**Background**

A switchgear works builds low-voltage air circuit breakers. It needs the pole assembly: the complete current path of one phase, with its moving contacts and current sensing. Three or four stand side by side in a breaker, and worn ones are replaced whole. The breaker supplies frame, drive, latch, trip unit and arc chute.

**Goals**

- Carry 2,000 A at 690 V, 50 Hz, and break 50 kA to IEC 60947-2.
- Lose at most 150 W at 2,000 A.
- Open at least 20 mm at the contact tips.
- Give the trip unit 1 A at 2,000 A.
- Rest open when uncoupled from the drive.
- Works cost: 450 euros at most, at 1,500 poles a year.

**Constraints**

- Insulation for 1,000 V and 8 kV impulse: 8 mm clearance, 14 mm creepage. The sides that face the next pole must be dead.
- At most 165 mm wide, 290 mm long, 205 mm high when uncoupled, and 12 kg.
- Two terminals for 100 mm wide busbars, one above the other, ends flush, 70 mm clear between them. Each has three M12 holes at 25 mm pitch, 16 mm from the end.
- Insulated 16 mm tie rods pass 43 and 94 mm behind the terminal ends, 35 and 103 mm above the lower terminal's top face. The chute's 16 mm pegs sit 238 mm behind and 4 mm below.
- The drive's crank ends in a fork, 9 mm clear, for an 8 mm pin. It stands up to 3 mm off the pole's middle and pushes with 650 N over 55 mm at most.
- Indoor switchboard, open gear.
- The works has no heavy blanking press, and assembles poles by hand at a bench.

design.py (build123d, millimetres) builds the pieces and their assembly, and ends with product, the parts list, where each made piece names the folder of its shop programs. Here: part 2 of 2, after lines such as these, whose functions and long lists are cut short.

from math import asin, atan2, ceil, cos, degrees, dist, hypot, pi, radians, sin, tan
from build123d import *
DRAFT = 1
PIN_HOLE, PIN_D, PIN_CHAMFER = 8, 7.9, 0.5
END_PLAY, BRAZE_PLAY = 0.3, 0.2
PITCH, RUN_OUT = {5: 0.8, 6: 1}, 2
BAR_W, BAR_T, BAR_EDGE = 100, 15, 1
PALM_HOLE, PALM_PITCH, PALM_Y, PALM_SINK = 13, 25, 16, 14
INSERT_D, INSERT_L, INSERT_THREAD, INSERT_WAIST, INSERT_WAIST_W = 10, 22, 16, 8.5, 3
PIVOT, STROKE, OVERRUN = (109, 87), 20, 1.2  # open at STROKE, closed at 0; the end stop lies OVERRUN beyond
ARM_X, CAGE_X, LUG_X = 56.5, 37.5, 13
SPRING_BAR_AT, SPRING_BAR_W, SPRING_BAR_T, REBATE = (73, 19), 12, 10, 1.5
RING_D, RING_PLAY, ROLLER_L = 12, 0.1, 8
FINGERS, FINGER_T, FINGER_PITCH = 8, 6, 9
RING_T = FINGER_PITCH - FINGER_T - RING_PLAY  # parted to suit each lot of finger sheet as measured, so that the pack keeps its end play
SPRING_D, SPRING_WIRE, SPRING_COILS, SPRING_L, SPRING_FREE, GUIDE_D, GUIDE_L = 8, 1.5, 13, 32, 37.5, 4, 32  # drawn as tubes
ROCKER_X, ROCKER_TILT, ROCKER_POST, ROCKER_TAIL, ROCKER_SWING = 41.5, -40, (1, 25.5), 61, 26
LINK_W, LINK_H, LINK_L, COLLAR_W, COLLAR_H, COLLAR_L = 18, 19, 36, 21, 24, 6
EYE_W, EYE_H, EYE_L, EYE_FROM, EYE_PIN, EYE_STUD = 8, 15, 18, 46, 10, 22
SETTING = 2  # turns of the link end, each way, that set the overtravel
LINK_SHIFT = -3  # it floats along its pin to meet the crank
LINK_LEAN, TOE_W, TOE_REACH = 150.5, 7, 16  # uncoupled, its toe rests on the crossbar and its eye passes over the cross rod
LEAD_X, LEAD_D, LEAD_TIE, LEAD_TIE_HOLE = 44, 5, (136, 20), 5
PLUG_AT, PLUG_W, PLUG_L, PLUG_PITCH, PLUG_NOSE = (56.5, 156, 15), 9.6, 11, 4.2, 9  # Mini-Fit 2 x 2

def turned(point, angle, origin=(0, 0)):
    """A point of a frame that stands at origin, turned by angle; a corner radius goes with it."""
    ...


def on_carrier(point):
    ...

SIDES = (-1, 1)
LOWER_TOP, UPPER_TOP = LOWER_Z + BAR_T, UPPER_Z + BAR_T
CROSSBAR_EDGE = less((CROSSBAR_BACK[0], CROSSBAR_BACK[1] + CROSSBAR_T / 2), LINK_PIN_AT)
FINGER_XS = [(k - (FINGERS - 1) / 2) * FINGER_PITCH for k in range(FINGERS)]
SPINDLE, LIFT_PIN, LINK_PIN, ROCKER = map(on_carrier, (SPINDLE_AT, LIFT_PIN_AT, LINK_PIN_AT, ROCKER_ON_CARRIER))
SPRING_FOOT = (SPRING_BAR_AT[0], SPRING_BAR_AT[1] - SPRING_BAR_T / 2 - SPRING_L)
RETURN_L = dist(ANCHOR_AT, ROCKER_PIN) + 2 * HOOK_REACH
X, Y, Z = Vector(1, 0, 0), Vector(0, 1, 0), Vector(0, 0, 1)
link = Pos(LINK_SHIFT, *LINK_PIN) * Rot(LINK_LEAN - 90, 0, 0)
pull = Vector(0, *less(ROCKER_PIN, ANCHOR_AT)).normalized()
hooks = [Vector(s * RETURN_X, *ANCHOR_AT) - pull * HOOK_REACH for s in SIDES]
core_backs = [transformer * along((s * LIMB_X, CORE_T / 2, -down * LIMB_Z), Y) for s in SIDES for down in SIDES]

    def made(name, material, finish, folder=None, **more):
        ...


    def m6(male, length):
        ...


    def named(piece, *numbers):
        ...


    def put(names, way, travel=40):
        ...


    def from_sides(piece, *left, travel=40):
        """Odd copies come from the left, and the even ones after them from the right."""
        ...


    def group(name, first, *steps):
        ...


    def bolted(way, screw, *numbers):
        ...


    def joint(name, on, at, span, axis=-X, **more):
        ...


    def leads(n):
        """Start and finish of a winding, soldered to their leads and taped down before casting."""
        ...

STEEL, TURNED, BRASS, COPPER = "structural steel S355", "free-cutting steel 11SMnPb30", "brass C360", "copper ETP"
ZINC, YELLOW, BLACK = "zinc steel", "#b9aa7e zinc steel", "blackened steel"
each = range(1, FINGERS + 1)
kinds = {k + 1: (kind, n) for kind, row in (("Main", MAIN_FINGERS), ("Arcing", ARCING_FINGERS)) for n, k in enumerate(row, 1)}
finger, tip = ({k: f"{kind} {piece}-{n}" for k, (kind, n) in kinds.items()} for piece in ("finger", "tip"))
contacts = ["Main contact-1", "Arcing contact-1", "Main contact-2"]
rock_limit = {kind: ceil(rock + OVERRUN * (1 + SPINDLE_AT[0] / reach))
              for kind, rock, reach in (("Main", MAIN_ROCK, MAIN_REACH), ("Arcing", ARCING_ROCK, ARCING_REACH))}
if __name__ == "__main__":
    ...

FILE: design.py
    on_crossbar = ["Lug-1", "Lug-2", "Left cage plate-1", "Right cage plate-1", "Arm-1", "Arm-2"]
    braids = [f"Braid {letter}" for letter in "ABCDEFGH"]
    carrier_way, carrier_up, link_way = (Vector(0, *turned((1, 0), angle)) for angle in (STROKE, STROKE + 90, LINK_LEAN))
    link_float = [LINK_SHIFT + s * (LUG_X - LINK_W / 2) for s in SIDES]
    link_swing = round(LINK_LEAN - STROKE - degrees(atan2(*CROSSBAR_EDGE[::-1]) + asin(LINK_H / 2 / hypot(*CROSSBAR_EDGE))) - DRAFT, 1)

    product = {
        "name": "Air circuit breaker pole, 2000 A",
        "part_of": "air circuit breaker",
        "stands": False,
        "mounted": ["Left cheek-1", "Right cheek-1", "Spacer-1"],  # in service it hangs on the breaker's tie rods
        "yearly": 1500,
        "pieces": {
            **made("Lower terminal", COPPER, "silver"), **made("Upper terminal", COPPER, "silver"),
            **made("Left cheek", "BMC", "#4c545c plastic"), **made("Right cheek", "BMC", "#4c545c plastic"),
            **made("Bridge", STEEL, BLACK), **made("Spacer", "BMC", "#2a2d30 plastic"), **made("Insert", BRASS, "brass", threads=m6(False, INSERT_THREAD)),
            **made("Beam", "GPO-3 laminate", "#2a2d30 plastic"), **made("Bush", "phosphor bronze", "bronze"),
            **made("Main contact", "silver contact AgSnO2", "silver"), **made("Main tip", "silver contact AgNi", "silver"),
            **made("Arcing contact", "tungsten-copper contact", "bronze"), **made("Arcing tip", "tungsten-copper contact", "bronze"),
            **made("Arc runner", COPPER, "silver"), **made("Shoe", COPPER, "copper"), **made("Screw seal", "cast polyurethane", "black plastic"),
            **made("Main finger", COPPER, "copper"), **made("Arcing finger", COPPER, "copper"),
            **made("Arm", STEEL, YELLOW), **made("Left cage plate", STEEL, YELLOW, "cage_plate"), **made("Right cage plate", STEEL, YELLOW, "cage_plate"),
            **made("Lug", STEEL, YELLOW),
            **made("Crossbar", STEEL, YELLOW), **made("Pivot pin", STEEL, YELLOW), **made("Spring bar", STEEL, BLACK),
            # Brace and spindle are austenitic, so that no iron ring closes round the fingers' current
            **made("Brace", "stainless steel 304", "stainless steel"), **made("Spindle", "stainless spring steel 301", "stainless steel"),
            **made("Lift pin", "steel C45", "nickel"), **made("Link pin", "steel C45", "nickel"), **made("End pin", "steel C45", "nickel"),
            **made("Spacer ring", "phosphor bronze", "bronze", "ring"), **made("Roller", "phosphor bronze", "bronze"),
            **made("Contact spring", "spring steel", BLACK), **made("Return spring", "spring steel", "steel"),
            **made("Cross rod", TURNED, ZINC), **made("Brass sleeve", BRASS, "brass"), **made("Steel sleeve", TURNED, BLACK),
            **made("Anchor plate", STEEL, BLACK), **made("Anchor post", TURNED, ZINC), **made("Rocker post", TURNED, ZINC),
            **made("Rocker tube", STEEL, YELLOW), **made("Rocker plate", STEEL, YELLOW),
            **made("Link", "BMC", "#dcbf85 plastic"), **made("Link end", STEEL, ZINC, threads=m6(True, EYE_STUD - RUN_OUT * PITCH[6])),
            **made("Core", "electrical steel M400-50A", "black paint"), **made("Yoke", "electrical steel M400-50A", "black paint"),
            **made("Former", "pultruded GRP", "#b9b58a plastic"), **made("Coil flange", "GPO-3 laminate", "#b9b58a plastic"),
            **made("Winding", "copper winding", "copper"), **made("Coil casting", "cast epoxy", "#2f6a45 plastic"),
            **made("Clamp strip", STEEL, BLACK),
            # One kind of strap, bent to eight forms as it is fitted
            **{name: {"bought": f"silver-plated copper braid 120 mm2, woven strap with pressed ends, form {name[-1]}", "material": "copper", "finish": "#857563", "grams": 105} for name in braids},
            "Terminal bolt": {"bought": "ISO4017 M6x35"}, "Washer": {"bought": "ISO7089 M6"}, "Cheek washer": {"bought": "ISO7089 M5"},
            "Thick washer": {"bought": "thick washer 6.4 x 16 x 3", "material": "steel", "finish": ZINC},
            "Lock washer": {"bought": "spring lock washer DIN 7980, 6", "material": "spring steel", "finish": ZINC},
            "Slotted screw": {"bought": "slotted hexagon head screw DIN 933 Sz, M6 x 25", "material": "steel", "finish": YELLOW, "threads": m6(True, 25)},
            "Rod screw": {"bought": "ISO7380 M5x35"}, "Axle screw": {"bought": "ISO4762 M5x25"}, "Cap screw": {"bought": "ISO4762 M5x16"},
            "Socket screw": {"bought": "ISO4762 M6x25"}, "Runner screw": {"bought": "ISO10642 M5x16"},
            "Core screw": {"bought": "ISO7045 M4x25"}, "Core washer": {"bought": "ISO7089 M4"}, "Core nut": {"bought": "ISO4032 M4"},
            "Trip plug": {"bought": "Mini-Fit 2x2 crimp plug, 600 V", "material": "PA6 V0", "finish": "white plastic", "grams": 2},
            "Post nut": {"bought": "ISO4032 M5"}, "Lock nut": {"bought": "ISO4032 M6"},
            "Guide pin": {"bought": "ISO2338 4x32"}, "Clip": {"bought": "DIN6799 6", "finish": BLACK},
        },
        "bodies": {
            "frame": ["Lower terminal-1"],
            "carrier": [*on_crossbar, *named("Pivot pin", 1, 2), *named("Roller", 1, 2),
                        "Crossbar-1", "Brace-1", "Spindle-1", "Lift pin-1", "Link pin-1", "Spring bar-1", *named("Guide pin", *each),
                        *named("Spacer ring", *each, FINGERS + 1), *named("Clip", *range(1, 7))],
            **{f"finger {n}": [finger[n], tip[n]] for n in each},
            "rocker": ["Rocker tube-1", *named("Rocker plate", 1, 2), *named("Rocker post", 1, 2), *named("Post nut", 3, 4)],
            "link": ["Link-1", "Insert-5"],
            "lock nut": ["Lock nut-1"],
            "link end": ["Link end-1", "End pin-1", *named("Clip", 7, 8)],
        },
        "joins": [
            # Contacts, tips and shoes are silver-brazed locally, between electrodes; the bars and the runner are silvered afterwards
            *[[name, "Lower terminal-1", "solder"] for name in named("Main contact", 1, 2)], ["Arcing contact-1", "Arc runner-1", "solder"],
            *[[tip[n], finger[n], "solder"] for n in each],
            *[[name, "Upper terminal-1", "solder"] for name in named("Shoe", 1, 2, 3, 4)],
            *[[f"{name}-1", f"Shoe-{k // 2 + 1}", "weld"] for k, name in enumerate(braids)],
            *[[f"{name}-1", finger[n], "weld"] for name, n in zip(braids, each)],  # resistance welds
            # The carrier's plates are TIG-welded against their shoulders, in a jig that holds the pivot pins in line
            *[[name, "Crossbar-1", "weld"] for name in on_crossbar], *[[name, "Brace-1", "weld"] for name in on_crossbar[2:]],
            *[[f"Pivot pin-{n}", f"Arm-{n}", "braze"] for n in (1, 2)],
            *[[f"Rocker plate-{n}", "Rocker tube-1", "braze"] for n in (1, 2)],  # a rod through the post holes lines them up
            *[[f"Guide pin-{n}", "Spring bar-1", "press"] for n in each],
            *[[f"Insert-{n}", "Spacer-1", "overmould"] for n in (1, 2, 3, 4)], ["Insert-5", "Link-1", "overmould"],
            *[[f"{piece}-{n}", f"{side} cheek-1", "glue"] for piece in ("Bush", "Screw seal") for n, side in enumerate(("Left", "Right"), 1)],
            *[[f"Coil flange-{n}", f"Former-{(n + 1) // 2}", "glue"] for n in (1, 2, 3, 4)],
            *[[f"{piece}-{n}", "Coil casting-1", "overmould"] for piece in ("Former", "Winding") for n in (1, 2)],
            *[[name, "Core-1", "glue"] for name in named("Former", 1, 2)],  # epoxy
            *[[f"Post nut-{n}", name, "glue"] for n, name in enumerate(named("Anchor post", 1, 2) + named("Rocker post", 1, 2), 1)],
            *[[f"{screw}-{n}", f"Cross rod-{rod}", "glue"] for rod, screw in enumerate(("Rod screw", "Axle screw"), 1) for n in (1, 2)],
            *[[f"Cap screw-{n}", f"Beam-{(n + 1) // 2}", "glue"] for n in (1, 2, 3, 4)],
            *[[f"Core screw-{n}", f"Core nut-{n}", "glue"] for n in (1, 2, 3, 4)],
            *[[name, "Lower terminal-1", "glue"] for name in named("Runner screw", 1, 2)],
            *[[name, "Bridge-1", "glue"] for name in named("Slotted screw", 1, 2)],
        ],
        "joints": [
            joint("carrier", "frame", (0, *PIVOT), [0, STROKE + OVERRUN]),
            joint("link", "carrier", (0, *LINK_PIN), {"turn": [0, link_swing], "slide": link_float}, type="turn-slide", holds_by="hand"),
            joint("link end", "link", link.position, [-360 * SETTING, 360 * EYE_STUD], link_way, type="screw", pitch=PITCH[6],
                  after={"link.turn": 45, "lock nut": 360 * SETTING}, holds_by=["Lock nut-1", "Insert-5"], comes_out=True),
            joint("lock nut", "link end", link.position, [0, 360 * SETTING], link_way, type="screw", pitch=PITCH[6], after={"link.turn": 45}),
            joint("rocker", "frame", (0, *ROCKER), [0, ROCKER_SWING]),
            *[joint(f"finger {n}", "carrier", (x, *SPINDLE), [-rock_limit[kinds[n][0]], 0]) for n, x in zip(each, FINGER_XS)],
        ],
        "stops": [
            # In service the breaker's latch holds the carrier closed, its opening spring pulls the link, and its buffer takes the blow
            {"joint": "carrier", "at": 0, "between": ["Left cage plate-1", "Rocker tube-1"]},
            {"joint": "carrier", "at": STROKE + OVERRUN, "between": ["Arm-1", "Beam-1"]},
            {"joint": "link.turn", "at": 0, "between": ["Link-1", "Crossbar-1"]},
            {"joint": "link.turn", "at": link_swing, "between": ["Link-1", "Crossbar-1"]},
            *[{"joint": "link.slide", "at": at, "between": ["Link-1", side]} for at, side in zip(link_float, named("Lug", 2, 1))],
            *[{"joint": f"finger {n}", "at": 0, "between": [finger[n], "Spring bar-1"]} for n in each],
        ],
        "followers": [
            {"joint": "rocker", "between": ["Rocker plate-1", "Roller-1"], "toward": -1},
            *[{"joint": f"finger {n}", "between": [tip[n], contacts[(n > 3) + (n > 5)]], "toward": 1} for n in each],
        ],
        "springs": [
            *[{"copy": f"Contact spring-{n}", "from": [f"finger {n}", (x, *on_carrier(SPRING_FOOT))],
               "to": ["carrier", Vector(x, *on_carrier(SPRING_FOOT)) + carrier_up * SPRING_L]} for n, x in zip(each, FINGER_XS)],
            *[{"copy": f"Return spring-{n}", "from": ["frame", hook], "to": ["rocker", hook + pull * RETURN_L]} for n, hook in enumerate(hooks, 1)],
        ],
        "slings": [[f"{name}-1", "frame", f"finger {n}"] for name, n in zip(braids, each)],
        "harnesses": [
            # The plug takes the secondary to the trip unit, and the core to the breaker's earth; the earth lug is the fourth core nut's washer
            {"name": "Secondary", "after": "@coil 2",
             "ends": {"upper": leads(1), "lower": leads(2),
                      "earth": {"on": "Yoke-1", "by": "ring M4", "at": core_backs[3].position, "out": (-1, 0, 3), "row": Y, "after": "Core screw-4"},
                      "trip": {"on": "Trip plug-1", "drawn": "Trip plug-1", "by": "Mini-Fit 2x2", "at": PLUG_AT, "out": -Y, "row": Z, "after": "Trip plug-1"}},
             "holds": {"fork": {"at": [PLUG_AT[0], 122, PLUG_AT[2]], "along": Y},
                       "relief": {"tie": "Right cheek-1", "at": [PLUG_AT[0], LEAD_TIE[0], PLUG_AT[2]], "along": Y, "after": "Cap screw-2"}},
             "runs": [{"via": ["upper", 80, [58, 110, 60], [59, 111, 32], "fork"], "cover": "sleeve"}, {"via": ["lower", 32, "fork"], "cover": "sleeve"},
                      {"via": ["earth", 51, [58, 102, 30], "fork"], "cover": "sleeve"}, {"via": ["fork", 14.5, "relief", 20.5, "trip"], "cover": "sleeve"}],
             "wires": [["S1", "upper.1", "trip.1", "0.5 mm2 silicone blue", 1], ["LINK", "upper.2", "lower.2", "0.5 mm2 silicone white", 1],
                       ["S2", "lower.1", "trip.2", "0.5 mm2 silicone black", 1], ["PE", "earth.1", "trip.3", "1 mm2 silicone green-yellow"]]},
        ],
        "order": [
            group("lower", ["Lower terminal-1"], put(named("Main contact", 1, 2), Z)),
            group("runner", ["Arc runner-1"], put(["Arcing contact-1"], Z)),
            *[group(f"finger {n}", [finger[n]], put([tip[n]], -Z), put(named(name), X)) for name, n in zip(braids, each)],
            *[group(f"shoe {n}", [f"Shoe-{n}"], *[put([f"@finger {k}"], Z, BAR_T + 2) for k in pair])
              for n, pair in enumerate(((1, 2), (3, 4), (6, 5), (8, 7)), 1)],
            group("upper", ["Upper terminal-1"], *[put([f"@shoe {n}"], X * s, 90) for n, s in zip((2, 3, 1, 4), SIDES * 2)]),
            *[group(f"arm {n}", [f"Arm-{n}"], put([f"Pivot pin-{n}"], -X * s)) for n, s in zip((1, 2), SIDES)],
            group("cage", ["Crossbar-1", "Brace-1"], *[put([name], X * s, 60) for name, s in zip([*on_crossbar[:4], "@arm 1", "@arm 2"], SIDES * 3)]),
            # Each contact spring is squeezed in from behind on its own, and its guide pin is then pressed down into it
            group("carrier", ["@cage"], put(["@upper"], carrier_up, 70), put(named("Spacer ring", *each, FINGERS + 1), -Z),
                  put(["Spindle-1"], X, 130), put(named("Clip", 1, 2), -Z), {"put": ["Spring bar-1"], "path": [carrier_up * -(REBATE + BRAZE_PLAY / 2), X * 110]},
                  {"put": named("Contact spring", *each), "path": [carrier_way * SPRING_BAR_W, carrier_up * 50]}, put(named("Guide pin", *each), carrier_up),
                  put(["Bridge-1"], -Y, 120), put(named("Slotted screw", 1, 2), Z)),
            group("rocker", ["Rocker tube-1"], *from_sides("Rocker plate")),
            *[group(f"anchor {n}", [f"Anchor plate-{n}"], put([f"Anchor post-{n}"], -X * s), put([f"Post nut-{n}"], X * s)) for n, s in zip((1, 2), SIDES)],
            *[group(f"coil {n}", [f"Former-{n}"], *from_sides("Coil flange", 2 * n - 1), {"put": [f"Winding-{n}"], "in_place": "wound"}) for n in (1, 2)],
            group("transformer", ["@coil 1", "@coil 2"], {"put": ["Coil casting-1"], "in_place": "poured"}, put(["Core-1"], -X, 140), put(["Yoke-1"], X),
                  put(named("Clamp strip", 1, 2), -Y), put(named("Core screw", 1, 2, 3, 4), -Y),
                  put(named("Core washer", 1, 2, 3), Y), put(named("Core nut", 1, 2, 3, 4), Y), put(["Trip plug-1"], Y)),
            # Spacer and link are moulded round their inserts, not slid on
            group("spacer", named("Insert", 1, 2, 3, 4), put(["Spacer-1"], Z, 80)),
            group("link", ["Insert-5"], put(["Link-1"], -link_way), put(["Lock nut-1"], link_way), put(["Link end-1"], link_way),
                  put(["End pin-1"], X), put(named("Clip", 7, 8), link_way)),
            group("left", ["Left cheek-1"], put(["Bush-1"], X)),
            group("right", ["Right cheek-1"], put(["Bush-2"], -X)),
            {"put": ["@lower"]}, put(["@transformer"], -Y, 130), *bolted(-Z, "Socket screw", 5, 6),
            put(["@spacer"], -Y, 70), put(named("Thick washer", 1, 2), -Z), *bolted(-Z, "Terminal bolt", 1, 2),
            put(["Beam-1"], Z), *bolted(Z, "Socket screw", 1, 2), put(["Beam-2"], -Z), *bolted(-Z, "Socket screw", 3, 4),
            put(["@runner"], Z), put(named("Runner screw", 1, 2), Z),
            put(["@carrier"], Z, 120), put(named("Thick washer", 3, 4), Z), *bolted(Z, "Terminal bolt", 3, 4),
            {**put(["@rocker"], Z, 90), "turn": {"at": (0, *ROCKER), "axis": -X, "angle": 30}},
            put(["Rocker post-1"], X, 20), put(["Rocker post-2"], -X, 20), *from_sides("Post nut", 3),
            put(named("Roller", 1, 2), Vector(0, *turned((1, 0), ROCKER_TILT)), 60), put(["Lift pin-1"], X, 130), put(named("Clip", 3, 4), -Z),
            put(named("Cross rod", 1, 2), X, 120), *[{"put": [f"@anchor {n}"], "path": [X * s * 6, Z * 60]} for n, s in zip((1, 2), SIDES)],
            *from_sides("Brass sleeve"), *from_sides("Steel sleeve"), *from_sides("Axle screw"), put(["@left"], -X), put(["@right"], X),
            *from_sides("Cheek washer", 1, 3, 5), *from_sides("Cap screw", 1, 3), *from_sides("Rod screw"), {"put": named("Screw seal", 1, 2), "in_place": "poured"},
            put(named("Return spring", 1, 2), Z), put(["@link"], Z, 60), put(["Link pin-1"], X, 100), put(named("Clip", 5, 6), Z),
        ],
        "spec": {
            "volts": 690, "amps": 2000, "hz": 50, "ka": 50, "bil_kv": 8, "watts_lost": 120, "cooling": "AN", "ip": 0, "grams": 10500,
            "mates": [*[[f"{end} terminal-1", "lug M12", (0, PALM_Y, z), Z] for end, z in (("Upper", UPPER_TOP), ("Lower", LOWER_TOP))],
                      *[[f"{end} terminal-1", "bar 100x15"] for end in ("Upper", "Lower")]],
            "swap": {"pull": Y, "grip": "Cross rod-1", "release": "busbar bolts, trip plug, end pin and tie rods", "live": False, "tools": True},
            # The closing force, and the current's forces at the fault's peak of 105 kA
            "loads": [{"on": "Link pin-1", "newtons": 650, "way": -Z}, {"on": "Upper terminal-1", "newtons": 3600, "way": Z},
                      {"on": "Lower terminal-1", "newtons": 6600, "way": -Z}, {"on": "Spindle-1", "newtons": 3200, "way": Y}],
        },
        "tolerances": {"Spacer ring": {"datums": [[(RING_D + PIN_HOLE) / 4, 0, 0]], "features": [{"at": [(RING_D + PIN_HOLE) / 4, 0, RING_T], "place": 0.03}]}},
        "show": [{"move": {"link.turn": 45}, "seconds": 1}, {"move": {"carrier": STROKE}, "seconds": 1.5}, {"move": {"carrier": 0}, "seconds": 0.6},
                 {"move": {"carrier": STROKE}, "seconds": 1.2}, {"move": {"carrier": 0}, "seconds": 0.6}, {"move": {"link.turn": 0}, "seconds": 1}],
    }
